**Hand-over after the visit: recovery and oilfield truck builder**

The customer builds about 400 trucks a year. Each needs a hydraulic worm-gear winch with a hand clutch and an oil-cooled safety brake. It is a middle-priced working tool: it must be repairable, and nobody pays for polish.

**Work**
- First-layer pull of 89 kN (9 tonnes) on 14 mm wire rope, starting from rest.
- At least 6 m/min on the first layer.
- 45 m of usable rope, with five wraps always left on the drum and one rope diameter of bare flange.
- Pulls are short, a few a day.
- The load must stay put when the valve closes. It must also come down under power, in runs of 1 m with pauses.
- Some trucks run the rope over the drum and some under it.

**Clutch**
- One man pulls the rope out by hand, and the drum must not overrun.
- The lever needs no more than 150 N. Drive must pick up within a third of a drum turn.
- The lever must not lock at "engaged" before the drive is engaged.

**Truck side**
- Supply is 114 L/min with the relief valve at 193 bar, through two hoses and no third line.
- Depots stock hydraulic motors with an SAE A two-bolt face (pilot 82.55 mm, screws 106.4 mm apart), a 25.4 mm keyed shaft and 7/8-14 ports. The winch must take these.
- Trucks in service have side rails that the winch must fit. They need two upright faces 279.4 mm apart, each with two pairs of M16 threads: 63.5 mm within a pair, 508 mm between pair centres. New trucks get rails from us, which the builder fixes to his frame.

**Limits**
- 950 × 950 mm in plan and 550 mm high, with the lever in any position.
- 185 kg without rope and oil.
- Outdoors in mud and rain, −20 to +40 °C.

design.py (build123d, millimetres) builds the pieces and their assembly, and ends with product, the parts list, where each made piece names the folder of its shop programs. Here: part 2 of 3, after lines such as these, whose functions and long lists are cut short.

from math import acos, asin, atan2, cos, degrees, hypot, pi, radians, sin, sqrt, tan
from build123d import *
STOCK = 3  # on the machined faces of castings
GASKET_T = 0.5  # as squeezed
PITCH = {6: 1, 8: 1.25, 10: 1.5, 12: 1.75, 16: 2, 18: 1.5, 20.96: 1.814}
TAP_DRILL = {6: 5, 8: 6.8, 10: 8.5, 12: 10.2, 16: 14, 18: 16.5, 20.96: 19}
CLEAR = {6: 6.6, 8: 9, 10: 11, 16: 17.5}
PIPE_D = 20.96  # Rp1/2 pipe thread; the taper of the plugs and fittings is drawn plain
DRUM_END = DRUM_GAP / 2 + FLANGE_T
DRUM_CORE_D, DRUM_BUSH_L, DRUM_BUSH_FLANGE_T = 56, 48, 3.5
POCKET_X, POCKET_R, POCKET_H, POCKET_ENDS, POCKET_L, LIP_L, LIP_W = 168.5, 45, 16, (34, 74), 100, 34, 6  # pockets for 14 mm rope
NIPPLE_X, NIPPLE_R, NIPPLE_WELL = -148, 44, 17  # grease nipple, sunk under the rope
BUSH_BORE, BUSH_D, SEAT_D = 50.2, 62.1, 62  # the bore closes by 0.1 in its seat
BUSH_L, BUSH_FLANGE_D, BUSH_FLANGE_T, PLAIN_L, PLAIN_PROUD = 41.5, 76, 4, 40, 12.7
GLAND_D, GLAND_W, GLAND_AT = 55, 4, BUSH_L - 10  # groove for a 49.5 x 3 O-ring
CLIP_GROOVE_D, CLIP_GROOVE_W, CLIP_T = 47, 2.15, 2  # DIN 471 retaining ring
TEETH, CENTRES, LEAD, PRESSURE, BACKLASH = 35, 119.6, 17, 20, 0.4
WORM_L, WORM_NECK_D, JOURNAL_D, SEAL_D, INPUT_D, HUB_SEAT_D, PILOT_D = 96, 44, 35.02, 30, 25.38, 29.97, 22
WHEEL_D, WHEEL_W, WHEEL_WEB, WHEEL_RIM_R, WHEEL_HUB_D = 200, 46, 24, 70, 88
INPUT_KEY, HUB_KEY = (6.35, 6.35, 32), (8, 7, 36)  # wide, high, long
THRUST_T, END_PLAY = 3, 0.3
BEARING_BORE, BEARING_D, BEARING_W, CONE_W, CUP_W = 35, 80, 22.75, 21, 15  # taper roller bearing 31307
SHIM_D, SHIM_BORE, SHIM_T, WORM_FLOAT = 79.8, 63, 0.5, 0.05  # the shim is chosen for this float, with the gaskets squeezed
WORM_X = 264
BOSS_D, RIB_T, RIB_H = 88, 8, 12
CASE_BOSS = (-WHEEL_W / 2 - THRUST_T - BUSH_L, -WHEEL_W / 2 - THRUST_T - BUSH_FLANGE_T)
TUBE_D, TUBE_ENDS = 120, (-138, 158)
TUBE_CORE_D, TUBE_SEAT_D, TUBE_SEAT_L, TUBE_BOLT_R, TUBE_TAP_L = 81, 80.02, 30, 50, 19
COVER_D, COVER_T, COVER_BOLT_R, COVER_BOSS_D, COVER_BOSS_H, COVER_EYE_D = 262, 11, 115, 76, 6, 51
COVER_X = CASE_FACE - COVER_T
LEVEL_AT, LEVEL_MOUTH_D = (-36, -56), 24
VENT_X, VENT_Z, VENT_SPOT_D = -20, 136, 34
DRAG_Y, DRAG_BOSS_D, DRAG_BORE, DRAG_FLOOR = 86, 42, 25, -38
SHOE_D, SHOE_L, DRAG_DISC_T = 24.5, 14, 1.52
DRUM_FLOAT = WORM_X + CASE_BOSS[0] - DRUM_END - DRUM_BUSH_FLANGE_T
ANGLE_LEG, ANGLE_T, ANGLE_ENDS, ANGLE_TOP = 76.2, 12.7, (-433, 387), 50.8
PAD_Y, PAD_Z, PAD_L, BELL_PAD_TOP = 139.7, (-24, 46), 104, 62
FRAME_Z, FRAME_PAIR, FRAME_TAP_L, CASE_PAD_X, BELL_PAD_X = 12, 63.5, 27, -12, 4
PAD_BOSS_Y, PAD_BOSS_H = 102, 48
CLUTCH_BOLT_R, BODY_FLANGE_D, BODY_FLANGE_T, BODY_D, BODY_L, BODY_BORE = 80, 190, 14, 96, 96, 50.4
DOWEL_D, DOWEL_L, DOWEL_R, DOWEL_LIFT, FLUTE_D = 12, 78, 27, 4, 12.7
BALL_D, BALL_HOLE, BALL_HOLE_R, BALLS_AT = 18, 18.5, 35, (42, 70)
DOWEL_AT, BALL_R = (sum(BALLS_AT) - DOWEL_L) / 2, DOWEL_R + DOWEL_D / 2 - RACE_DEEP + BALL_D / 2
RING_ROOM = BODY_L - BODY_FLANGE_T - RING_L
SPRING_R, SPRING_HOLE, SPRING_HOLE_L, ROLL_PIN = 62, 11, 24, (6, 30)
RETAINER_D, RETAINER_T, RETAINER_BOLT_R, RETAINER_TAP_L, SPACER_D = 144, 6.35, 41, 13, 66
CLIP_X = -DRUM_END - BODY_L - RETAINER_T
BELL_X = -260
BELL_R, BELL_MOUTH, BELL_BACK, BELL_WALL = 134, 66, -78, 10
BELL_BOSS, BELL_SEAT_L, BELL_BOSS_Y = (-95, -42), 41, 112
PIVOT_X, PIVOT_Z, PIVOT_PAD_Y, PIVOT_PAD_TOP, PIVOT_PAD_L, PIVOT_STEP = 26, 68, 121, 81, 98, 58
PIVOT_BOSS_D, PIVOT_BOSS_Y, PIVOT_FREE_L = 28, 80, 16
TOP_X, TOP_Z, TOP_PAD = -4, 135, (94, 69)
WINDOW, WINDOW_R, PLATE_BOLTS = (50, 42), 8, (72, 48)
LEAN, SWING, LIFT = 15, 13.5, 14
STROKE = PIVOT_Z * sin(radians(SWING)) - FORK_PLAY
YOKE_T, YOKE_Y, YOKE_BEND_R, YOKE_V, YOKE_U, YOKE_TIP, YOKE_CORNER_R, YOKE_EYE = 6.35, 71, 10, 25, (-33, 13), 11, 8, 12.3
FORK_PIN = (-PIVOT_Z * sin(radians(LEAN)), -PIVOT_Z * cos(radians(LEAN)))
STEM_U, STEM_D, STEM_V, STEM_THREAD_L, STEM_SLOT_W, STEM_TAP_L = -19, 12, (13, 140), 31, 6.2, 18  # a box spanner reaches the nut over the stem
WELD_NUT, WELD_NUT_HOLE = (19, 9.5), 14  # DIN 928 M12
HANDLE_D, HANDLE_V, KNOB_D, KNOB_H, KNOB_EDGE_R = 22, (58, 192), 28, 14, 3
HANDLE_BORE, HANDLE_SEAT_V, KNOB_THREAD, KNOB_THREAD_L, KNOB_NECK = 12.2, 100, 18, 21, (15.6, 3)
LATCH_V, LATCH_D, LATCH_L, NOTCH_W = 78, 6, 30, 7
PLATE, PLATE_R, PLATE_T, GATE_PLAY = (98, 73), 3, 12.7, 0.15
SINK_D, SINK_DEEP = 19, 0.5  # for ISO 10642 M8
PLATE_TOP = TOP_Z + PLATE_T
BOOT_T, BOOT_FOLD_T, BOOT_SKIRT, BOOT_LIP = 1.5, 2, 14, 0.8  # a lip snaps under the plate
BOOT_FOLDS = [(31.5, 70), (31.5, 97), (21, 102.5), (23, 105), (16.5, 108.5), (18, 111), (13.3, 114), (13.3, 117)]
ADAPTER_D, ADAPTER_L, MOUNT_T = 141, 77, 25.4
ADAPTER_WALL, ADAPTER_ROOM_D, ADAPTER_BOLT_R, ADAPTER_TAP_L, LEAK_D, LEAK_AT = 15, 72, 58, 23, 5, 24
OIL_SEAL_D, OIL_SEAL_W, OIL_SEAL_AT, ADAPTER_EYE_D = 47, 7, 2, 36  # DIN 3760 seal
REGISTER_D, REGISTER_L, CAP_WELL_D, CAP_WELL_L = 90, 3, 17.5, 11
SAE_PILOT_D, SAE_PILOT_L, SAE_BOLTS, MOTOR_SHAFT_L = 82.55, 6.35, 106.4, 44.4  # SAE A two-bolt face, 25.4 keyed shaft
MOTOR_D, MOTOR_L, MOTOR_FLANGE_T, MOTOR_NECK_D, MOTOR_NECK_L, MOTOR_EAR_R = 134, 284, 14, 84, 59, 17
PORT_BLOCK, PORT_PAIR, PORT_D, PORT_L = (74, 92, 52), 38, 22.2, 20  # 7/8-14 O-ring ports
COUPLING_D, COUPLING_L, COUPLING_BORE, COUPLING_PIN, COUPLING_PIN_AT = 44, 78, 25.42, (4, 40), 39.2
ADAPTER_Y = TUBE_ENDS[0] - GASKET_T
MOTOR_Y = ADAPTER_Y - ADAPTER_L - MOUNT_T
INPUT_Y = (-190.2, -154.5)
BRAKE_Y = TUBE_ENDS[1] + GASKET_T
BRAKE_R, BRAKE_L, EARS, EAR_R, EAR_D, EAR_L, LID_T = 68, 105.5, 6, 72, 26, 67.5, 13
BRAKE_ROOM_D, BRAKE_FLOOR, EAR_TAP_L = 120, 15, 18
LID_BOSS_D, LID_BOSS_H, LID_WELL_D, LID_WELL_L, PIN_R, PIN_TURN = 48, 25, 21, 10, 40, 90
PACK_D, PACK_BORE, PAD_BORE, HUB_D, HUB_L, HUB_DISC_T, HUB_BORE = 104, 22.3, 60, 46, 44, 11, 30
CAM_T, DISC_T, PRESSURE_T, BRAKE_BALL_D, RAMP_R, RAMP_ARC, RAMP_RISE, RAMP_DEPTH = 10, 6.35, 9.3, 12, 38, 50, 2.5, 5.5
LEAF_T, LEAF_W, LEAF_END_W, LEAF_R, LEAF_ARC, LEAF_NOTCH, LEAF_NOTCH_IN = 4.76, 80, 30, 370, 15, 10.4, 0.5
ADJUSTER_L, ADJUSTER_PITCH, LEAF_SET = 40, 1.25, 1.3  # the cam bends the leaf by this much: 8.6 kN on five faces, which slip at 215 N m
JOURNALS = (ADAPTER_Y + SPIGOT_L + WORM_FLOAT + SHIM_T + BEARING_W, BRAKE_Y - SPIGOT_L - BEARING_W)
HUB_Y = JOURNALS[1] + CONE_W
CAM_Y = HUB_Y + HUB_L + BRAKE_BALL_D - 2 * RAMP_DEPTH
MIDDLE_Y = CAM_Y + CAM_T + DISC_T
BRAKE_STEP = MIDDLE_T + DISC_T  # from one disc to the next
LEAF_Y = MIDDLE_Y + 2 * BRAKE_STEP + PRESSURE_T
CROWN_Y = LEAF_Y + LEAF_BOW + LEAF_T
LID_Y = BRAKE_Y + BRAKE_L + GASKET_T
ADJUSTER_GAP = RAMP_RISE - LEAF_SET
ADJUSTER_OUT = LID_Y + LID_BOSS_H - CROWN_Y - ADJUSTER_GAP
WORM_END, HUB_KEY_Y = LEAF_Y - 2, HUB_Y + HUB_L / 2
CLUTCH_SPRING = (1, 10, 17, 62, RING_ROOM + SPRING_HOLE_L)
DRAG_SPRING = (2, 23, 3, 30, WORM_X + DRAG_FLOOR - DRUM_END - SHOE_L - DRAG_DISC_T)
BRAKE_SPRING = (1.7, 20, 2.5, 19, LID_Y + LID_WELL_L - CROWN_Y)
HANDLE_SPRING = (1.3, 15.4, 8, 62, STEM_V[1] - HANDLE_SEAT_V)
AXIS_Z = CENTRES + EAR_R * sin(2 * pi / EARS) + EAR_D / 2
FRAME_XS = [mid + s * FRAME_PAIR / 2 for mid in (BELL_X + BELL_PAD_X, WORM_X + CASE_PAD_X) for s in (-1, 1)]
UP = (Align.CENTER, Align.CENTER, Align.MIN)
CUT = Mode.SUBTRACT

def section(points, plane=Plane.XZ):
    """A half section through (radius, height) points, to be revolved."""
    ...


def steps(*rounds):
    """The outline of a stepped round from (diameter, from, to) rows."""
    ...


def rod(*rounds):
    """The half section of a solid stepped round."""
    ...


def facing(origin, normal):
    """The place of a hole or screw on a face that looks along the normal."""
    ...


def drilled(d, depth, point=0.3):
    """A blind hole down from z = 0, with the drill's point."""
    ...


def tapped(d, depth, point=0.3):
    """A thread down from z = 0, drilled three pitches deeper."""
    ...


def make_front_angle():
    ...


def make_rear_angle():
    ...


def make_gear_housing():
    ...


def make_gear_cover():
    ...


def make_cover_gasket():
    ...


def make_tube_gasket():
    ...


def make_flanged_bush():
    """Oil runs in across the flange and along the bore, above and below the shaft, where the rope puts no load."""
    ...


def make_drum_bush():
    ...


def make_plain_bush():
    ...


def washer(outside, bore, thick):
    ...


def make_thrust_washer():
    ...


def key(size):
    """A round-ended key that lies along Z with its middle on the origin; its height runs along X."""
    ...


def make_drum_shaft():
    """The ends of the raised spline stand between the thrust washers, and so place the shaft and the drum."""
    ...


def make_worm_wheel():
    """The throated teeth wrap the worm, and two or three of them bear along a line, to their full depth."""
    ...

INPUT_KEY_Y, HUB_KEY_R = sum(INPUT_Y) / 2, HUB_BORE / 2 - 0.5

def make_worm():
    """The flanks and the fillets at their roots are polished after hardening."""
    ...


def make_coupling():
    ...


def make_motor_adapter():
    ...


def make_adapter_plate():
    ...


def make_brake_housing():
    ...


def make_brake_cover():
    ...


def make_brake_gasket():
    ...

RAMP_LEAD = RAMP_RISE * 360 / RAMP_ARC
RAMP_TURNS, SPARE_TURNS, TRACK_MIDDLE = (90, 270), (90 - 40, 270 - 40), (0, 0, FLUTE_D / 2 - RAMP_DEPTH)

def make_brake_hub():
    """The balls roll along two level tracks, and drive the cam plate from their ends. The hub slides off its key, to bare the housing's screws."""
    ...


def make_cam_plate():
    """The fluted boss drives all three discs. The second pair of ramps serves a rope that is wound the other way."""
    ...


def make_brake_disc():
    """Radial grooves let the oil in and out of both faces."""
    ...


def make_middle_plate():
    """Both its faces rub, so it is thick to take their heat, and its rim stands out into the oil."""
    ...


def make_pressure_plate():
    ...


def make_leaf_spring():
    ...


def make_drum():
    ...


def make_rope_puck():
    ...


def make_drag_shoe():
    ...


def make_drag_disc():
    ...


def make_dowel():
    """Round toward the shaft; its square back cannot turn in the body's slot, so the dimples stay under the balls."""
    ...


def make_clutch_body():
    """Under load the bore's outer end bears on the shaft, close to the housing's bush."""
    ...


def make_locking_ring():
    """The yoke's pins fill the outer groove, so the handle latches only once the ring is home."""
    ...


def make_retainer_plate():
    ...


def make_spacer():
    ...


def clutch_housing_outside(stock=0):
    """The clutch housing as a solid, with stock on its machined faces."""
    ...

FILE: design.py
def clutch_housing_room(stock=0):
    wall, floor, face, seat = BELL_R - BELL_WALL, BELL_BACK + BELL_WALL, BELL_BOSS[1] + stock, SEAT_D / 2 - STOCK
    bottom = BELL_BOSS[1] - BELL_SEAT_L - STOCK
    with BuildPart() as room:
        with BuildSketch() as outline:
            Polygon((bottom, 0), (bottom, seat), (face, seat), (face, BOSS_D / 2), (floor, BOSS_D / 2), (floor, wall), (BELL_MOUTH + stock, wall), (BELL_MOUTH + stock, 0), align=None)
            fillet([v for v in outline.vertices() if round(v.X) == floor], 5)
        revolve(axis=Axis.X)
        with BuildSketch(Plane.YZ.offset(floor)), PolarLocations((BOSS_D / 2 + wall) / 2, 4, 45):  # ribs
            Rectangle(wall - BOSS_D / 2 + 4, RIB_T)
        extrude(amount=RIB_H, mode=CUT)
        with BuildSketch(Plane.YZ.offset(floor)), Locations([(s * (BELL_BOSS_Y + 20), FRAME_Z) for s in (-1, 1)]):
            RectangleRounded(40, PAD_BOSS_H, 8)
        extrude(amount=BELL_PAD_X + PAD_L / 2 - floor, mode=CUT)
        with Locations([facing((PIVOT_X, s * PIVOT_BOSS_Y, PIVOT_Z), (0, s, 0)) for s in (-1, 1)]):
            Cylinder(PIVOT_BOSS_D / 2, PIVOT_PAD_Y - PIVOT_BOSS_Y, align=UP, mode=CUT)
    return room.part


def make_clutch_housing():
    with BuildPart() as housing:
        add(clutch_housing_outside())
        add(clutch_housing_room(), mode=CUT)
        with Locations(facing((BELL_BOSS[1], 0, 0), (1, 0, 0))):
            Hole(SEAT_D / 2, BELL_SEAT_L)
        for side in (-1, 1):
            with Locations([facing((x - BELL_X, side * PAD_Y, FRAME_Z), (0, side, 0)) for x in FRAME_XS[:2]]):
                Hole(16 / 2, PAD_Y - PAD_BOSS_Y)
            with Locations(facing((PIVOT_X, side * PIVOT_PAD_Y, PIVOT_Z), (0, side, 0))):
                Hole(12 / 2, PIVOT_PAD_Y - YOKE_Y)
                add(drilled(13, PIVOT_FREE_L), mode=CUT)
        with BuildSketch(Plane.XY.offset(TOP_Z)), Locations((TOP_X, 0)):
            RectangleRounded(*WINDOW, WINDOW_R)
            with GridLocations(*PLATE_BOLTS, 2, 2):
                Circle(8 / 2)
        extrude(amount=-2 * BELL_WALL, mode=CUT)
        with Locations(facing((BELL_BOSS[0], 0, 0), (-1, 0, 0))):
            Hole(6 / 2, 2 * BELL_WALL)
    return housing.part


YOKE_TOP = YOKE_V + YOKE_T
YOKE_ARM = [(YOKE_U[1], -8), (FORK_PIN[0] + YOKE_TIP, FORK_PIN[1] - YOKE_TIP), (FORK_PIN[0] - YOKE_TIP, FORK_PIN[1] - YOKE_TIP), (YOKE_U[0], -8)]


def make_yoke():
    with BuildPart() as yoke:
        with BuildSketch(Plane.XZ) as arm:
            Polygon((YOKE_U[0], YOKE_TOP), (YOKE_U[1], YOKE_TOP), *YOKE_ARM, align=None)
            fillet(arm.vertices().group_by(Axis.Y)[0], YOKE_CORNER_R)
            Circle(YOKE_EYE / 2, mode=CUT)
            with Locations(FORK_PIN):
                Circle(8 / 2, mode=CUT)
        extrude(amount=YOKE_Y + YOKE_T, both=True)
        with BuildSketch(Plane.YZ), Locations((0, YOKE_V - 2 * YOKE_Y)):
            RectangleRounded(2 * (YOKE_Y + YOKE_T), 4 * YOKE_Y + 2 * YOKE_T, YOKE_BEND_R + YOKE_T)
            RectangleRounded(2 * YOKE_Y, 4 * YOKE_Y, YOKE_BEND_R, mode=CUT)
        extrude(amount=YOKE_Y, both=True, mode=Mode.INTERSECT)
        with Locations((STEM_U, 0)):
            Hole(WELD_NUT_HOLE / 2)
    return yoke.part


STEM_SLOT_V = (LATCH_V + (STEM_SLOT_W - LATCH_D) / 2, LATCH_V + LIFT - (STEM_SLOT_W - LATCH_D) / 2)


def make_stem():
    with BuildPart() as stem:
        Cylinder(STEM_D / 2, STEM_V[1] - STEM_V[0], align=UP)
        chamfer(stem.edges().sort_by(Axis.Z)[0], 1.2)
        with BuildSketch(Plane.XZ), Locations((0, sum(STEM_SLOT_V) / 2 - STEM_V[0])):
            SlotCenterToCenter(STEM_SLOT_V[1] - STEM_SLOT_V[0], STEM_SLOT_W, rotation=90)
        extrude(amount=STEM_D, both=True, mode=CUT)
        with Locations((0, 0, STEM_V[1] - STEM_V[0])):
            add(tapped(8, STEM_TAP_L), mode=CUT)
    return stem.part


HANDLE_L = HANDLE_V[1] - HANDLE_V[0]


def make_handle():
    with BuildPart() as handle:
        Cylinder(HANDLE_D / 2, HANDLE_L, align=UP)
        Hole(HANDLE_BORE / 2)
        with Locations((0, 0, HANDLE_L)):
            Hole(TAP_DRILL[KNOB_THREAD] / 2, HANDLE_V[1] - HANDLE_SEAT_V)
            Hole(KNOB_THREAD / 2, KNOB_THREAD_L + 3)
        with Locations(facing((0, 0, LATCH_V - HANDLE_V[0]), (0, 1, 0))):
            Hole(LATCH_D / 2)
    return handle.part


def make_knob():
    with BuildPart() as knob:
        revolve(rod((KNOB_THREAD, -KNOB_THREAD_L, -KNOB_NECK[1]), (KNOB_NECK[0], -KNOB_NECK[1], 0), (KNOB_D, 0, KNOB_H)), Axis.Z)
        fillet(knob.edges().sort_by(Axis.Z)[-1], KNOB_EDGE_R)
        chamfer(knob.edges().sort_by(Axis.Z)[0], 1)
    return knob.part


def handle_x(u, z, swing):
    """Where a line along the handle, u from the pivot, crosses the height z; counted from the shift plate's middle."""
    lean = radians(LEAN - swing)
    return PIVOT_X - TOP_X + u / cos(lean) - (z - PIVOT_Z) * tan(lean)


def shift_plate_outline():
    """The ends of the long slot stop the handle; the latch pin drops into the two cross slots."""
    gate = (handle_x(STEM_U - HANDLE_D / 2, PLATE_TOP, 0), handle_x(STEM_U + HANDLE_D / 2, TOP_Z, SWING))
    with BuildSketch() as outline:
        RectangleRounded(*PLATE, PLATE_R)
        with Locations((sum(gate) / 2, 0)):
            RectangleRounded(gate[1] - gate[0] + 2 * GATE_PLAY, HANDLE_D + 1.5, 5, mode=CUT)
        for swing, spare in ((0, 0), (SWING, 2)):
            notch = (handle_x(STEM_U - NOTCH_W / 2, PLATE_TOP, swing), handle_x(STEM_U + NOTCH_W / 2, TOP_Z, swing) + spare)
            with Locations((sum(notch) / 2, 0)):
                RectangleRounded(notch[1] - notch[0], LATCH_L + 3, 1, mode=CUT)
    return outline.sketch


def make_shift_plate():
    with BuildPart() as plate:
        extrude(shift_plate_outline(), PLATE_T)
        with Locations((0, 0, PLATE_T)), GridLocations(*PLATE_BOLTS, 2, 2):
            CounterSinkHole(CLEAR[8] / 2, SINK_D / 2, counter_sink_angle=90)
    return plate.part

def boot_form(inside):
    """The outside or the inside of the boot as a solid, on the top of the shift plate."""
    wall = 0 if inside else BOOT_T
    lean = Pos(PIVOT_X - TOP_X, 0, PIVOT_Z - PLATE_TOP) * Rot(0, -LEAN, 0) * Pos(STEM_U, 0, 0)
    folds = [(r - BOOT_FOLD_T * inside, v) for r, v in BOOT_FOLDS]
    with BuildPart() as form:
        add(lean * Solid.revolve(section([(0, folds[0][1]), *folds, (0, folds[-1][1])]), 360, Axis.Z))
        split(bisect_by=Plane.XY.offset(-1))
        for grow, low in ((wall, -PLATE_T), (wall - BOOT_LIP * inside, -BOOT_SKIRT)):
            with BuildSketch(Plane.XY.offset(low)):
                RectangleRounded(PLATE[0] + 2 * grow, PLATE[1] + 2 * grow, PLATE_R + grow)
            extrude(amount=wall - low)
    return form.part


def make_boot():
    with BuildPart() as boot:
        add(boot_form(False))
        add(boot_form(True), mode=CUT)
    return boot.part


def coil(size):
    wire, outside, _, _, fitted = size
    return washer(outside, outside - 2 * wire, fitted)


# Bought parts
HEX_HEAD = {6: (10, 4), 8: (13, 5.3), 10: (16, 6.4), 12: (18, 7.5), 16: (24, 10)}  # across flats, high
CAP_HEAD = {8: (13, 6), 10: (16, 8), 12: (18, 10)}  # across, key

def hexagon(flats, high):
    with BuildPart() as head:
        with BuildSketch():
            RegularPolygon(flats / 2, 6, major_radius=False)
        extrude(amount=high)
        revolve(section([(0, 0), (flats, 0), (flats, high - 0.29 * flats), (flats / 2 - 0.2, high), (0, high)]), Axis.Z, mode=Mode.INTERSECT)
    return head.part


def hex_screw(d, long):
    with BuildPart() as screw:
        add(hexagon(*HEX_HEAD[d]))
        revolve(rod((d, -long, 0)), Axis.Z)
    return screw.part


def socketed(outline, top, flats, deep):
    with BuildPart() as screw:
        revolve(outline, Axis.Z)
        with BuildSketch(Plane.XY.offset(top)):
            RegularPolygon(flats / 2, 6, major_radius=False)
        extrude(amount=-deep, mode=CUT)
    return screw.part


def cap_screw(d, long):
    return socketed(rod((d, -long, 0), (CAP_HEAD[d][0], 0, d)), d, CAP_HEAD[d][1], 0.55 * d)


def nut(d, flats, high):
    with BuildPart() as part:
        add(hexagon(flats, high))
        Hole(d / 2)
    return part.part


def make_weld_nut():
    with BuildPart() as part:
        Box(WELD_NUT[0], WELD_NUT[0], WELD_NUT[1], align=UP)
        Hole(STEM_D / 2)
    return part.part


def fitting(thread, long, flats, high, cap, bore=0):
    """A threaded fitting with a hexagon, and a cap (across, high) or a bore."""
    with BuildPart() as part:
        add(hexagon(flats, high))
        revolve(rod((thread, -long, 0)), Axis.Z)
        if cap:
            revolve(rod((cap[0], high, high + cap[1])), Axis.Z)
            fillet(part.edges().sort_by(Axis.Z)[-1], cap[0] / 3)
        if bore:
            Hole(bore / 2)
    return part.part


def solid(outline):
    return Solid.revolve(outline, 360, Axis.Z)


def make_retaining_ring():
    with BuildPart() as ring:
        with BuildSketch():
            with Locations((-1, 0)):
                Circle(CLIP_GROOVE_D / 2 + 4.1)
            with PolarLocations(CLIP_GROOVE_D / 2 + 3.4, 2, -10, 40):
                Circle(3.5)
                Circle(1.25, mode=CUT)
            Circle(CLIP_GROOVE_D / 2, mode=CUT)
            Rectangle(CLIP_GROOVE_D, 3, align=(Align.MIN, Align.CENTER), mode=CUT)
        extrude(amount=CLIP_T)
    return ring.part


PORTS = [facing((PORT_BLOCK[0], s * PORT_PAIR / 2, MOTOR_L - PORT_BLOCK[2] / 2), (1, 0, 0)) for s in (-1, 1)]


def make_motor():
    reach, high, long = PORT_BLOCK
    with BuildPart() as motor:
        with BuildSketch():
            Circle(SAE_PILOT_D / 2 + 6)
            with PolarLocations(SAE_BOLTS / 2, 2, 90):
                Circle(MOTOR_EAR_R)
            make_hull()
            with PolarLocations(SAE_BOLTS / 2, 2, 90):
                Circle(13.5 / 2, mode=CUT)
        extrude(amount=MOTOR_FLANGE_T)
        revolve(rod((SAE_PILOT_D, -SAE_PILOT_L, 0), (MOTOR_NECK_D, 0, MOTOR_NECK_L)), Axis.Z)
        with BuildSketch(Plane.XY.offset(MOTOR_NECK_L)):
            Circle(MOTOR_D / 2 + 2)
            Rectangle(reach, high, align=(Align.MIN, Align.CENTER), mode=Mode.INTERSECT)
            Circle(MOTOR_D / 2)
        extrude(amount=MOTOR_L - MOTOR_NECK_L)
        with Locations((0, 0, MOTOR_L)):
            Box(reach, high, long, align=(Align.MIN, Align.CENTER, Align.MAX))
        with Locations(PORTS):
            CounterSinkHole(PORT_D / 2, PORT_D / 2 + 0.9, PORT_L, 30)
        revolve(rod((INPUT_D + 0.1, -SAE_PILOT_L, 10), (INPUT_D + 8.1, 10, 20)), Axis.Z, mode=CUT)
    return motor.part


MOTOR_KEY_AT = INPUT_KEY[2] / 2 + 3 - MOTOR_SHAFT_L


def make_motor_shaft():
    with BuildPart() as shaft:
        revolve(rod((INPUT_D, -MOTOR_SHAFT_L, 10.02), (INPUT_D + 8, 10.02, 19.98)), Axis.Z)
        add(Pos(INPUT_D / 2, 0, MOTOR_KEY_AT) * key(INPUT_KEY))
    return shaft.part


def on_drum(x, way=1):
    """On the drum's axis at x, with Z along +X or -X."""
    return Pos(x, 0, AXIS_Z) * Rot(0, 90 * way, 0)


def on_worm(y, way=1):
    """On the worm's axis at y, with Z along +Y or -Y."""
    return Pos(WORM_X, y, AXIS_Z - CENTRES) * Rot(-90 * way, 0, 0)


def around(place, radius, count, start=0):
    return [place * Rot(0, 0, start + 360 * k / count) * Pos(radius, 0, 0) for k in range(count)]


def on_handle(v):
    return YOKE * Pos(STEM_U, 0, v)


def at(place):
    return list(place.position)


def copies(name, *numbers):
    return [f"{name}-{n}" for n in numbers or (1,)]


def put(names, way, travel=80):
    return {"put": names, "from": list(way), "travel": travel}


def outward(names, places, travel=30):
    """One step for each copy, along the X of its place."""
    return [put([name], place.x_axis.direction, travel) for name, place in zip(names, places)]


def male(d, long, pitch=None, start=0):
    return [{"male": True, "d": d, "pitch": pitch or PITCH[d], "from": [0, 0, start], "to": [0, 0, start - long]}]


if __name__ == "__main__":
    CASE, BELL = Pos(WORM_X, 0, AXIS_Z), Pos(BELL_X, 0, AXIS_Z)
    YOKE = BELL * Pos(PIVOT_X, 0, PIVOT_Z) * Rot(0, -LEAN, 0)
    TOP = BELL * Pos(TOP_X, 0, TOP_Z)
    VENT = CASE * Pos(VENT_X, 0, VENT_Z)
    COVER, BODY = on_drum(WORM_X + COVER_X), on_drum(-DRUM_END, -1)
    COVER_BOLTS = around(COVER * Pos(0, 0, COVER_T), COVER_BOLT_R, 8)
    RETAINER = BODY * Pos(0, 0, BODY_L)
    ADAPTER, MOTOR, LID = on_worm(ADAPTER_Y, -1), on_worm(MOTOR_Y, -1), on_worm(LID_Y)
    LID_TOP = LID * Pos(0, 0, LID_T)
    SEALED = [on_drum(WORM_X + CASE_BOSS[0] + BUSH_L, -1), on_drum(WORM_X + WHEEL_W / 2 + THRUST_T + END_PLAY)]
    BEARINGS = [on_worm(JOURNALS[0], -1), on_worm(JOURNALS[1])]
    DRAG = [Pos(0, s * DRAG_Y, 0) * on_drum(DRUM_END) for s in (-1, 1)]
    DOWELS = around(BODY * Pos(0, 0, DOWEL_AT), DOWEL_R, 4)
    BALLS = [place for z in BALLS_AT for place in around(BODY * Pos(0, 0, z), BALL_R, 4)]
    SPRINGS = around(RETAINER * Pos(0, 0, -CLUTCH_SPRING[4]), SPRING_R, 4)
    INPUT_KEYS, LID_BOLTS = around(on_worm(INPUT_KEY_Y), INPUT_D / 2, 2), around(LID_TOP, EAR_R, EARS)
    FRAME = [facing((x, s * (PAD_Y + ANGLE_T), AXIS_Z + FRAME_Z), (0, s, 0)) for s in (-1, 1) for x in FRAME_XS]

    flanged_bush, plain_bush, tube_gasket = make_flanged_bush(), make_plain_bush(), make_tube_gasket()
    drag_shoe, drag_disc, drag_spring, clutch_spring = make_drag_shoe(), make_drag_disc(), coil(DRAG_SPRING), coil(CLUTCH_SPRING)
    flange_screw, frame_screw, thrust_washer = hex_screw(16, 30), hex_screw(16, 40), make_thrust_washer()
    lid_screw, pin_screw, retainer_screw = hex_screw(8, 30), hex_screw(10, 30), hex_screw(6, 16)
    tube_screw, plate_screw, motor_screw = cap_screw(10, 30), cap_screw(10, 35), cap_screw(12, 30)
    pivot_screw, yoke_pin = cap_screw(12, 50), cap_screw(8, 16)
    shift_screw = socketed(section([(0, -25), (4, -25), (4, -4.96), (8.96, 0), (0, 0)]), 0, 5, 3.5)
    plug = socketed(rod((PIPE_D, -10, 0)), 0, 10, 5)
    frame_washer, lid_washer, cover_washer, pin_washer = washer(27.4, 16.2, 3.5), washer(14.8, 8.1, 2), washer(22, 16.2, 1.5), washer(16, 10.2, 1)
    cup_at = BEARING_W - CUP_W
    inner_ring = solid(section([*steps((BEARING_BORE, CONE_W, 0)), (28, 0), (36, 3), (36, cup_at), (29, CONE_W)]))  # the cone with its rollers
    outer_ring = solid(section([*steps((BEARING_D, BEARING_W, cup_at)), (36.02, cup_at), (29.02, CONE_W), (29.02, BEARING_W)]))
    o_ring, nipple, input_key = Torus(26.25, 1.5), fitting(6, 5.5, 7, 3, (6.5, 7)), key(INPUT_KEY)
    dowel, brake_disc, middle_plate, roll_pin = make_dowel(), make_brake_disc(), make_middle_plate(), washer(ROLL_PIN[0], 3.6, ROLL_PIN[1])
    clutch_ball, brake_ball = Sphere(BALL_D / 2), Sphere(BRAKE_BALL_D / 2)
    thin_nut, yoke_nut = nut(12, 18, 6), nut(8, 13, 6.8)
    oil_seal = solid(section([(OIL_SEAL_D / 2, 0), (OIL_SEAL_D / 2, OIL_SEAL_W), (SEAL_D / 2 + 1, OIL_SEAL_W), (SEAL_D / 2 - 0.3, 2), (SEAL_D / 2 + 1.5, 1),
                              (SEAL_D / 2 + 3, 5), (OIL_SEAL_D / 2 - 2, 5), (OIL_SEAL_D / 2 - 2, 0)]))

    assembly = Compound(children=[
        CASE * make_gear_housing(),  # Gear housing-1
        BELL * make_clutch_housing(),  # Clutch housing-1
        Pos(0, -PAD_Y, AXIS_Z + ANGLE_TOP) * Rot(0, 0, 180) * Rot(-90, 0, 0) * make_front_angle(),  # Front angle-1
        Pos(0, PAD_Y, AXIS_Z + ANGLE_TOP) * Rot(-90, 0, 0) * make_rear_angle(),  # Rear angle-1
        *[place * frame_washer for place in FRAME],  # Frame washer
        *[place * Pos(0, 0, 3.5) * frame_screw for place in FRAME],  # Frame screw
        COVER * make_gear_cover(),  # Gear cover-1
        COVER * Pos(0, 0, -GASKET_T) * make_cover_gasket(),  # Cover gasket-1
        *[place * cover_washer for place in COVER_BOLTS],  # Cover washer
        *[place * Pos(0, 0, 1.5) * flange_screw for place in COVER_BOLTS],  # Cover screw
        COVER * Pos(-LEVEL_AT[1], LEVEL_AT[0], COVER_T - 2) * plug,  # Plug-1
        CASE * facing((0, 0, 1.5 - CENTRES - TUBE_D / 2), (0, 0, -1)) * plug,  # Plug-2
        VENT * fitting(PIPE_D, 11, 24, 7, None, 9.73),  # Reducer-1
        VENT * Pos(0, 0, 7) * fitting(9.73, 7, 14, 5, (13, 6)),  # Relief fitting-1
        *[place * flanged_bush for place in SEALED],  # Flanged bush
        on_drum(DRUM_END + DRUM_BUSH_FLANGE_T, -1) * make_drum_bush(),  # Drum bush-1
        *[place * Pos(0, 0, GLAND_AT + GLAND_W / 2) * o_ring for place in SEALED],  # O-ring
        on_drum(-DRUM_END - PLAIN_PROUD) * plain_bush,  # Plain bush-1
        on_drum(BELL_X + BELL_BOSS[1], -1) * plain_bush,  # Plain bush-2
        on_drum(0) * make_drum_shaft(),  # Drum shaft-1
        on_drum(WORM_X) * make_worm_wheel(),  # Worm wheel-1
        *[on_drum(WORM_X + s * WHEEL_W / 2, s) * thrust_washer for s in (-1, 1)],  # Thrust washer
        on_worm(0) * make_worm(),  # Worm-1
        *[place * inner_ring for place in BEARINGS],  # Bearing inner ring
        *[place * outer_ring for place in BEARINGS],  # Bearing outer ring
        BEARINGS[0] * Pos(0, 0, BEARING_W) * washer(SHIM_D, SHIM_BORE, SHIM_T),  # Bearing shim-1
        on_worm(TUBE_ENDS[0], -1) * Rot(0, 0, 30) * tube_gasket,  # Tube gasket-1
        on_worm(TUBE_ENDS[1]) * Rot(0, 0, 30) * tube_gasket,  # Tube gasket-2
        ADAPTER * make_motor_adapter(),  # Motor adapter-1
        ADAPTER * Pos(0, 0, OIL_SEAL_AT) * oil_seal,  # Oil seal-1
        *[place * tube_screw for place in around(ADAPTER * Pos(0, 0, ADAPTER_WALL - 1), TUBE_BOLT_R, 6, 30)],  # Tube screw
        *[place * input_key for place in INPUT_KEYS],  # Input key
        on_worm(INPUT_Y[1], -1) * make_coupling(),  # Coupling-1
        on_worm(INPUT_Y[1] - COUPLING_PIN_AT) * Pos(0, COUPLING_PIN[1] / 2, 0) * Rot(90, 0, 0) * washer(COUPLING_PIN[0], 2.4, COUPLING_PIN[1]),  # Coupling pin-1
        ADAPTER * Pos(0, 0, ADAPTER_L) * make_adapter_plate(),  # Adapter plate-1
        *[place * plate_screw for place in around(MOTOR * Pos(0, 0, -CAP_WELL_L), ADAPTER_BOLT_R, 6)],  # Plate screw
        MOTOR * make_motor(),  # Motor-1
        MOTOR * make_motor_shaft(),  # Motor shaft-1
        *[place * motor_screw for place in around(MOTOR * Pos(0, 0, MOTOR_FLANGE_T), SAE_BOLTS / 2, 2, 90)],  # Motor screw
        on_worm(BRAKE_Y) * make_brake_housing(),  # Brake housing-1
        *[place * tube_screw for place in around(on_worm(BRAKE_Y + BRAKE_FLOOR), TUBE_BOLT_R, 6, 30)],  # Tube screw
        on_worm(HUB_KEY_Y) * Pos(HUB_KEY_R, 0, 0) * key(HUB_KEY),  # Hub key-1
        on_worm(HUB_Y + HUB_L) * make_brake_hub(),  # Brake hub-1
        *[place * brake_ball for place in around(on_worm((HUB_Y + HUB_L + CAM_Y) / 2), RAMP_R, 2, RAMP_TURNS[0])],  # Brake ball
        on_worm(CAM_Y, -1) * make_cam_plate(),  # Cam plate-1
        *[on_worm(MIDDLE_Y - DISC_T / 2 + k * BRAKE_STEP) * brake_disc for k in range(3)],  # Brake disc
        *[on_worm(MIDDLE_Y + k * BRAKE_STEP) * middle_plate for k in range(2)],  # Middle plate
        on_worm(LEAF_Y - PRESSURE_T) * make_pressure_plate(),  # Pressure plate-1
        on_worm(LEAF_Y) * Rot(0, 0, PIN_TURN) * make_leaf_spring(),  # Leaf spring-1
        on_worm(CROWN_Y) * coil(BRAKE_SPRING),  # Brake spring-1
        on_worm(LID_Y - GASKET_T) * make_brake_gasket(),  # Brake gasket-1
        LID * make_brake_cover(),  # Brake cover-1
        *[place * lid_washer for place in LID_BOLTS],  # Brake cover washer
        *[place * Pos(0, 0, 2) * lid_screw for place in LID_BOLTS],  # Brake cover screw
        *[place * pin_washer for place in around(LID_TOP, PIN_R, 2, PIN_TURN)],  # Pin washer
        *[place * Pos(0, 0, 1) * pin_screw for place in around(LID_TOP, PIN_R, 2, PIN_TURN)],  # Pin screw
        on_worm(CROWN_Y + ADJUSTER_GAP + ADJUSTER_L) * hex_screw(12, ADJUSTER_L),  # Adjusting screw-1
        LID * Pos(0, 0, LID_BOSS_H) * washer(24, 12.2, 2),  # Thread seal-1
        LID * Pos(0, 0, LID_BOSS_H + 2) * thin_nut,  # Jam nut-1
        on_drum(0) * make_drum(),  # Drum-1
        Pos(POCKET_X - sum(POCKET_ENDS) / 4, 0, AXIS_Z + POCKET_R - POCKET_H / 2) * make_rope_puck(),  # Rope puck-1
        on_drum(NIPPLE_X) * facing((NIPPLE_R, 0, 0), (1, 0, 0)) * nipple,  # Grease nipple-1
        on_drum(BELL_X + BELL_BOSS[0], -1) * nipple,  # Grease nipple-2
        *[place * drag_shoe for place in DRAG],  # Drag shoe

        *[place * Pos(0, 0, SHOE_L) * drag_disc for place in DRAG],  # Drag disc
        *[place * Pos(0, 0, SHOE_L + DRAG_DISC_T) * drag_spring for place in DRAG],  # Drag spring
        BODY * make_clutch_body(),  # Clutch body-1
        *[place * flange_screw for place in around(BODY * Pos(0, 0, BODY_FLANGE_T), CLUTCH_BOLT_R, 8)],  # Clutch screw
        *[place * dowel for place in DOWELS],  # Dowel
        *[place * clutch_ball for place in BALLS],  # Clutch ball
        BODY * Pos(0, 0, BODY_FLANGE_T) * make_locking_ring(),  # Locking ring-1
        *[place * clutch_spring for place in SPRINGS],  # Clutch spring
        RETAINER * make_retainer_plate(),  # Retainer plate-1
        *[place * roll_pin for place in around(RETAINER * Pos(0, 0, RETAINER_T - ROLL_PIN[1]), SPRING_R, 4)],  # Roll pin
        *[place * retainer_screw for place in around(RETAINER * Pos(0, 0, RETAINER_T), RETAINER_BOLT_R, 4, 45)],  # Retainer screw
        RETAINER * make_spacer(),  # Spacer-1

        on_drum(CLIP_X, -1) * make_retaining_ring(),  # Retaining ring-1
        YOKE * make_yoke(),  # Yoke-1
        on_handle(YOKE_V - WELD_NUT[1]) * make_weld_nut(),  # Weld nut-1
        *[YOKE * facing((FORK_PIN[0], s * YOKE_Y, FORK_PIN[1]), (0, -s, 0)) * yoke_pin for s in (-1, 1)],  # Yoke pin
        *[YOKE * facing((FORK_PIN[0], s * (YOKE_Y + YOKE_T), FORK_PIN[1]), (0, s, 0)) * yoke_nut for s in (-1, 1)],  # Yoke nut
        *[YOKE * facing((0, s * PIVOT_PAD_Y, 0), (0, s, 0)) * pivot_screw for s in (-1, 1)],  # Pivot screw
        on_handle(STEM_V[0]) * make_stem(),  # Stem-1
        on_handle(YOKE_TOP) * thin_nut,  # Stem nut-1
        on_handle(HANDLE_V[0]) * make_handle(),  # Handle-1
        on_handle(LATCH_V) * facing((0, -LATCH_L / 2, 0), (0, 1, 0)) * washer(LATCH_D, 3.6, LATCH_L),  # Latch pin-1
        on_handle(HANDLE_SEAT_V) * coil(HANDLE_SPRING),  # Handle spring-1
        on_handle(STEM_V[1]) * washer(16, 8.4, 1.6),  # Stem washer-1
        on_handle(STEM_V[1] + 1.6) * yoke_pin,  # Stem screw-1
        on_handle(HANDLE_V[1]) * make_knob(),  # Knob-1
        TOP * make_shift_plate(),  # Shift plate-1
        *[TOP * Pos(0, 0, PLATE_T - SINK_DEEP) * place * shift_screw for place in GridLocations(*PLATE_BOLTS, 2, 2)],  # Shift plate screw
        TOP * Pos(0, 0, PLATE_T) * make_boot(),  # Boot-1
    ])

    X, Y, Z = Vector(1, 0, 0), Vector(0, 1, 0), Vector(0, 0, 1)
    ALONG, PER_MM = YOKE.z_axis.direction, 360 / ADJUSTER_PITCH
    FOUR, SIX, EIGHT = range(1, 5), range(1, 7), range(1, 9)
    PAINT, STEEL, ZINC = "dark grey paint", "steel", "zinc steel"
    MADE = {
        "ductile iron": {"Gear housing": PAINT, "Gear cover": PAINT, "Clutch housing": PAINT, "Drum": PAINT, "Adapter plate": PAINT},
        "aluminium A356": {"Motor adapter": PAINT, "Brake housing": PAINT, "Brake cover": PAINT},  # heat-treated to T6 by the foundry
        "structural steel S355": {"Front angle": PAINT, "Rear angle": PAINT, "Yoke": ZINC, "Shift plate": ZINC, "Retainer plate": STEEL},
        "bronze CuAl10Fe5Ni5": {"Worm wheel": "bronze"},  # nickel-aluminium bronze
        "phosphor bronze": {"Flanged bush": "bronze", "Plain bush": "bronze", "Drum bush": "bronze"},
        "alloy steel 42CrMo4": {"Drum shaft": STEEL, "Coupling": STEEL, "Stem": ZINC, "Dowel": STEEL},
        "case-hardening steel 16MnCr5": {"Worm": STEEL, "Clutch body": STEEL, "Locking ring": STEEL, "Brake hub": STEEL, "Cam plate": STEEL},
        "steel C45": {"Middle plate": STEEL, "Pressure plate": STEEL, "Spacer": STEEL, "Thrust washer": STEEL},
        "free-cutting steel 11SMnPb30": {"Handle": ZINC, "Knob": ZINC, "Rope puck": ZINC},
        "steel DC01": {"Drag disc": ZINC},
        "spring steel": {"Leaf spring": STEEL, "Clutch spring": STEEL, "Drag spring": STEEL, "Brake spring": STEEL, "Handle spring": STEEL},
        "bakelite": {"Brake disc": "brown plastic"},  # hot-pressed friction composition for running in oil, friction 0.12
        "phenolic laminate": {"Drag shoe": "brown plastic"},  # friction composition
        "card": {"Cover gasket": "grey card", "Tube gasket": "grey card", "Brake gasket": "grey card"},  # oil-proof fibre sheet
        "rubber CR": {"Boot": "black rubber"},
    }
    # Screws are class 10.9. Those with no lock washer or jam nut, and the knob, go in with thread locker, and pipe threads with sealant
    BOUGHT = {
        "Frame screw": "ISO4017 M16x40", "Cover screw": "ISO4017 M16x30", "Clutch screw": "ISO4017 M16x30", "Brake cover screw": "ISO4017 M8x30",
        "Pin screw": "ISO4017 M10x30", "Retainer screw": "ISO4017 M6x16", "Tube screw": "ISO4762 M10x30",
        "Plate screw": "ISO4762 M10x35", "Motor screw": "ISO4762 M12x30", "Pivot screw": "ISO4762 M12x50", "Yoke pin": "ISO4762 M8x16",
        "Stem screw": "ISO4762 M8x16", "Shift plate screw": "ISO10642 M8x25", "Jam nut": "ISO4035 M12x1.25", "Stem nut": "ISO4035 M12", "Yoke nut": "ISO4032 M8",
        "Stem washer": "ISO7089 M8", "Clutch ball": "BALL 18", "Brake ball": "BALL 12", "O-ring": "ORING 49.5x3",
    }
    STEEL_PARTS = {
        "Frame washer": "spring lock washer DIN 127 B16", "Brake cover washer": "spring lock washer DIN 127 B8", "Bearing shim": "shim ring DIN 988 63 x 80 x 0.5, chosen from 0.1 to 1",
        "Roll pin": "spring pin ISO 8752 6 x 30", "Coupling pin": "spring pin ISO 8752 4 x 40", "Latch pin": "spring pin ISO 8752 6 x 30", "Thread seal": "bonded thread seal washer 12, steel and NBR",
        "Input key": "round-ended square key 1/4 x 1-1/4 in, 42CrMo4 hardened and tempered", "Hub key": "parallel key DIN 6885 A 8 x 7 x 36",
        "Bearing inner ring": "taper roller bearing 31307, 35 x 80 x 22.75", "Bearing outer ring": "taper roller bearing 31307, 35 x 80 x 22.75",
    }
    LINE_PULL, DRUM_TORQUE, MOTOR_TORQUE = 89000, 6000, 510  # N on the first layer; N m; N m at 193 bar
    ORBITAL = "orbital hydraulic motor 195 cm3, 210 bar, 114 L/min, SAE A flange, 7/8-14 ports, 1 in shaft with a hardened key, for 600 N m"
    pieces = {name: {"folder": name.lower().replace(" ", "_"), "material": material, "finish": finish} for material, names in MADE.items() for name, finish in names.items()}
    pieces |= {name: {"bought": size} for name, size in BOUGHT.items()}
    pieces |= {name: {"bought": size, "material": "steel", "finish": STEEL} for name, size in STEEL_PARTS.items()}
    pieces |= {
        "Motor": {"bought": ORBITAL, "material": "cast iron", "finish": "black paint", "grams": 15000,
                  "threads": [{"male": False, "d": PORT_D, "pitch": PITCH[PIPE_D], "from": at(port), "to": at(port * Pos(0, 0, -PORT_L))} for port in PORTS]},
        "Motor shaft": {"bought": ORBITAL, "material": "steel", "finish": STEEL},
        "Oil seal": {"bought": "radial shaft seal DIN 3760 A 30 x 47 x 7 NBR", "material": "rubber NBR", "finish": "black rubber"},
        "Retaining ring": {"bought": "retaining ring (circlip) DIN 471 50 x 2", "material": "spring steel", "finish": "blackened steel", "flexible": True},
        "Weld nut": {"bought": "square weld nut DIN 928 M12", "material": "steel", "finish": ZINC,
                     "threads": [{"male": False, "d": STEM_D, "pitch": PITCH[STEM_D], "from": [0, 0, WELD_NUT[1]], "to": [0, 0, 0]}]},
        "Adjusting screw": {"bought": "hexagon screw ISO 8676 M12 x 1.25 x 40", "material": "steel", "finish": ZINC, "threads": male(12, ADJUSTER_L, ADJUSTER_PITCH)},
        "Cover washer": {"bought": "sealing washer DIN 7603 A 16 x 22", "material": "aluminium", "finish": "aluminium"},
        "Pin washer": {"bought": "sealing washer DIN 7603 A 10 x 16", "material": "aluminium", "finish": "aluminium"},
        "Plug": {"bought": "pipe plug DIN 906 R1/2", "material": "steel", "finish": ZINC, "threads": male(PIPE_D, 10)},
        "Reducer": {"bought": "reducing bush R1/2 x Rp1/8", "material": "steel", "finish": ZINC,
                    "threads": male(PIPE_D, 11) + [{"male": False, "d": 9.73, "pitch": 0.907, "from": [0, 0, 7], "to": [0, 0, -11]}]},
        "Relief fitting": {"bought": "pressure relief vent R1/8, 0.3 bar", "material": "brass", "finish": "brass", "threads": male(9.73, 7, 0.907)},
        "Grease nipple": {"bought": "grease nipple DIN 71412 A M6", "material": "steel", "finish": ZINC, "threads": male(6, 5.5)},
    }
    pieces["Knob"]["threads"] = male(KNOB_THREAD, KNOB_THREAD_L - 3, start=-3)
    pieces["Stem"]["threads"] = male(STEM_D, STEM_THREAD_L, start=STEM_THREAD_L)
    pieces["Handle"]["threads"] = [{"male": False, "d": KNOB_THREAD, "pitch": PITCH[KNOB_THREAD], "from": [0, 0, HANDLE_L], "to": [0, 0, HANDLE_L - KNOB_THREAD_L - 3]}]
    pieces["Brake cover"]["threads"] = [{"male": False, "d": 12, "pitch": ADJUSTER_PITCH, "from": [0, 0, LID_BOSS_H], "to": [0, 0, LID_WELL_L]}]

    product = {
        "name": "Hydraulic worm-gear winch",
        "yearly": 400,
        "pieces": pieces,
        "bodies": {
            "frame": ["Gear housing-1"],
            "worm": ["Worm-1", *copies("Bearing inner ring", 1, 2), *copies("Input key", 1, 2), "Coupling-1", "Coupling pin-1", "Motor shaft-1", "Hub key-1", "Brake hub-1",
                     *copies("Brake ball", 1, 2)],  # the balls roll along the hub's tracks
            "cam": ["Cam plate-1", *copies("Brake disc", 1, 2, 3)],  # the discs slide along its boss as they wear
            "adjuster": ["Adjusting screw-1"],
            "jam nut": ["Jam nut-1"],
            **{f"middle {n}": [f"Middle plate-{n}"] for n in (1, 2)},
            "plate": ["Pressure plate-1"],
            "leaf": ["Leaf spring-1"],
            "shaft": ["Drum shaft-1", "Worm wheel-1", *copies("Thrust washer", 1, 2), "Retaining ring-1"],  # the washers float
            "drum": ["Drum-1", "Rope puck-1", "Grease nipple-1", "Drum bush-1", "Plain bush-1", "Clutch body-1", *copies("Clutch screw", *EIGHT), "Retainer plate-1",
                     *copies("Roll pin", *FOUR), *copies("Retainer screw", *FOUR), "Spacer-1"],  # the spacer floats
            "ring": ["Locking ring-1", *copies("Clutch spring", *FOUR)],
            **{f"dowel {n}": [f"Dowel-{n}", *copies("Clutch ball", n, n + 4)] for n in FOUR},
            **{f"shoe {n}": [f"Drag shoe-{n}", f"Drag disc-{n}", f"Drag spring-{n}"] for n in (1, 2)},
            "yoke": ["Yoke-1", "Weld nut-1", *copies("Yoke pin", 1, 2), *copies("Yoke nut", 1, 2), "Stem-1", "Stem nut-1", "Stem washer-1", "Stem screw-1", "Handle spring-1"],
            "handle": ["Handle-1", "Knob-1", "Latch pin-1"],
        },
        "joins": [
            ["Flanged bush-1", "Gear housing-1", "press"], ["Flanged bush-2", "Gear cover-1", "press"], ["Drum bush-1", "Drum-1", "press"],
            ["Plain bush-1", "Drum-1", "press"], ["Plain bush-2", "Clutch housing-1", "press"],
            ["Bearing inner ring-1", "Worm-1", "press"], ["Bearing inner ring-2", "Worm-1", "press"],
            ["Oil seal-1", "Motor adapter-1", "press"], ["Retaining ring-1", "Drum shaft-1", "snap"], ["Latch pin-1", "Handle-1", "press"],
            ["Coupling pin-1", "Coupling-1", "press"], ["Weld nut-1", "Yoke-1", "weld"],
            *[[pin, "Retainer plate-1", "press"] for pin in copies("Roll pin", *FOUR)], ["Boot-1", "Shift plate-1", "snap"],
            ["Rope puck-1", "Drum-1", "rests"],  # loose until a rope is fitted, whose loop keeps it in its pocket
        ],
        "joints": [
            {"name": "motor", "type": "hinge", "on": "frame", "moves": "worm", "at": at(on_worm(0)), "axis": Y},
            {"name": "wind", "type": "hinge", "on": "frame", "moves": "shaft", "at": at(CASE), "axis": X},
            {"name": "freespool", "type": "hinge", "on": "shaft", "moves": "drum", "at": at(on_drum(0)), "axis": X, "after": {"lift": LIFT, "shift": SWING}},
            {"name": "ring", "type": "slide", "on": "drum", "moves": "ring", "at": at(BODY), "axis": -X, "range": [0, RING_ROOM]},
            *[{"name": f"dowel {n}", "type": "slide", "on": "drum", "moves": f"dowel {n}", "at": at(place), "axis": place.x_axis.direction, "range": [0, DOWEL_LIFT]}
              for n, place in zip(FOUR, DOWELS)],
            *[{"name": f"shoe {n}", "type": "slide", "on": "frame", "moves": f"shoe {n}", "at": at(place), "axis": X, "range": [0, DRUM_FLOAT]} for n, place in enumerate(DRAG, 1)],
            {"name": "shift", "type": "hinge", "on": "frame", "moves": "yoke", "at": at(YOKE), "axis": Y, "range": [0, SWING], "after": {"lift": LIFT},
             "holds_by": ["Latch pin-1", "Shift plate-1"]},
            {"name": "lift", "type": "slide", "on": "yoke", "moves": "handle", "at": at(on_handle(LATCH_V)), "axis": ALONG, "range": [0, LIFT]},
            {"name": "brake cam", "type": "screw", "on": "worm", "moves": "cam", "at": at(on_worm(CAM_Y)), "axis": Y, "pitch": RAMP_LEAD, "range": [0, RAMP_ARC], "holds_by": "load"},
            # The leaf's crown meets the adjusting screw after ADJUSTER_GAP; from there only its ends move
            *[{"name": body, "type": "slide", "on": "frame", "moves": body, "at": at(on_worm(LEAF_Y)), "axis": Y, "range": [0, RAMP_RISE]} for body in ("middle 1", "middle 2", "plate", "leaf")],
            # The screw goes further in as the discs wear, and its seal comes out with it
            {"name": "adjust", "type": "screw", "on": "frame", "moves": "adjuster", "at": at(LID), "axis": Y, "pitch": ADJUSTER_PITCH, "range": [-ADJUSTER_GAP * PER_MM, (ADJUSTER_L + 3) * PER_MM],
             "comes_out": True, "after": {"jam nut": 360}, "holds_by": ["Jam nut-1", "Thread seal-1"]},
            {"name": "jam nut", "type": "screw", "on": "adjuster", "moves": "jam nut", "at": at(LID), "axis": Y, "pitch": ADJUSTER_PITCH, "range": [0, (ADJUSTER_L - ADJUSTER_OUT - 8) * PER_MM]},
        ],
        "stops": [
            {"joint": "shift", "at": 0, "between": ["Handle-1", "Shift plate-1"]}, {"joint": "shift", "at": SWING, "between": ["Handle-1", "Shift plate-1"]},
            {"joint": "lift", "at": 0, "between": ["Latch pin-1", "Stem-1"]}, {"joint": "lift", "at": LIFT, "between": ["Latch pin-1", "Stem-1"]},
        ],
        "couples": [
            {"follows": "wind", "drive": "motor", "ratio": -1 / TEETH, "between": ["Worm wheel-1", "Worm-1"]},
            # The yoke's pins drive the ring both ways by its groove; their short arc is taken as straight
            {"follows": "ring", "drive": "shift", "ratio": STROKE / SWING, "between": ["Locking ring-1", "Yoke pin-1"]},
        ],
        "followers": [
            # The dowels have no springs of their own: the ring's ramps press them home through the balls
            *[{"joint": f"dowel {n}", "between": [f"Dowel-{n}", "Drum shaft-1"], "toward": -1} for n in FOUR],
            *[{"joint": f"shoe {n}", "between": [f"Drag shoe-{n}", "Drum-1"], "toward": -1} for n in (1, 2)],
            *[{"joint": f"middle {n}", "between": [f"Middle plate-{n}", f"Brake disc-{n}"], "toward": -1} for n in (1, 2)],
            {"joint": "plate", "between": ["Pressure plate-1", "Brake disc-3"], "toward": -1},
            {"joint": "leaf", "between": ["Leaf spring-1", "Pressure plate-1"], "toward": -1},
        ],
        "bends": [["Boot-1", "Handle-1"], ["Boot-1", "Stem-1"]],  # the boot touches only the handle round the stem
        "springs": [
            *[{"copy": f"Clutch spring-{n}", "from": ["ring", at(place)], "to": ["drum", at(place * Pos(0, 0, CLUTCH_SPRING[4]))]} for n, place in zip(FOUR, SPRINGS)],
            *[{"copy": f"Drag spring-{n}", "from": [f"shoe {n}", at(place * Pos(0, 0, SHOE_L + DRAG_DISC_T))], "to": ["frame", at(place * Pos(0, 0, WORM_X + DRAG_FLOOR - DRUM_END))]}
              for n, place in enumerate(DRAG, 1)],
            {"copy": "Handle spring-1", "from": ["handle", at(on_handle(HANDLE_SEAT_V))], "to": ["yoke", at(on_handle(STEM_V[1]))]},
            # The leaf is slack until the cam rises; then both its ends bear on the plate, and its crown on the adjusting screw
            {"copy": "Leaf spring-1", "from": ["plate", at(on_worm(LEAF_Y) * Rot(0, 0, PIN_TURN) * Pos(LEAF_R * sin(radians(LEAF_ARC / 2)), LEAF_END_W / 3, 0))], "to": ["frame", at(on_worm(CROWN_Y))]},
            {"copy": "Brake spring-1", "from": ["leaf", at(on_worm(CROWN_Y))], "to": ["frame", at(on_worm(LID_Y + LID_WELL_L))]},
        ],
        "order": [
            {"put": ["Gear housing-1"]}, put(["Flanged bush-1"], X, 150), put(["O-ring-1"], -X),
            {"group": "wheel", "steps": [{"put": ["Drum shaft-1"]}, put(["Worm wheel-1"], X, 120), put(["Thrust washer-1"], -X, 600), put(["Thrust washer-2"], X)]},
            put(["@wheel"], X, 700), put(["Cover gasket-1"], X),
            {"group": "cover", "steps": [{"put": ["Gear cover-1"]}, put(["Flanged bush-2"], -X), put(["O-ring-2"], X), put(["Plug-1"], X)]},
            put(["@cover"], X), put(copies("Cover washer", *EIGHT), X), put(copies("Cover screw", *EIGHT), X),
            put(["Worm-1"], Y, 380) | {"lead": LEAD, "at": at(on_worm(0))},
            put(["Bearing inner ring-1", "Bearing outer ring-1"], -Y, 100), put(["Bearing inner ring-2", "Bearing outer ring-2"], Y, 130),
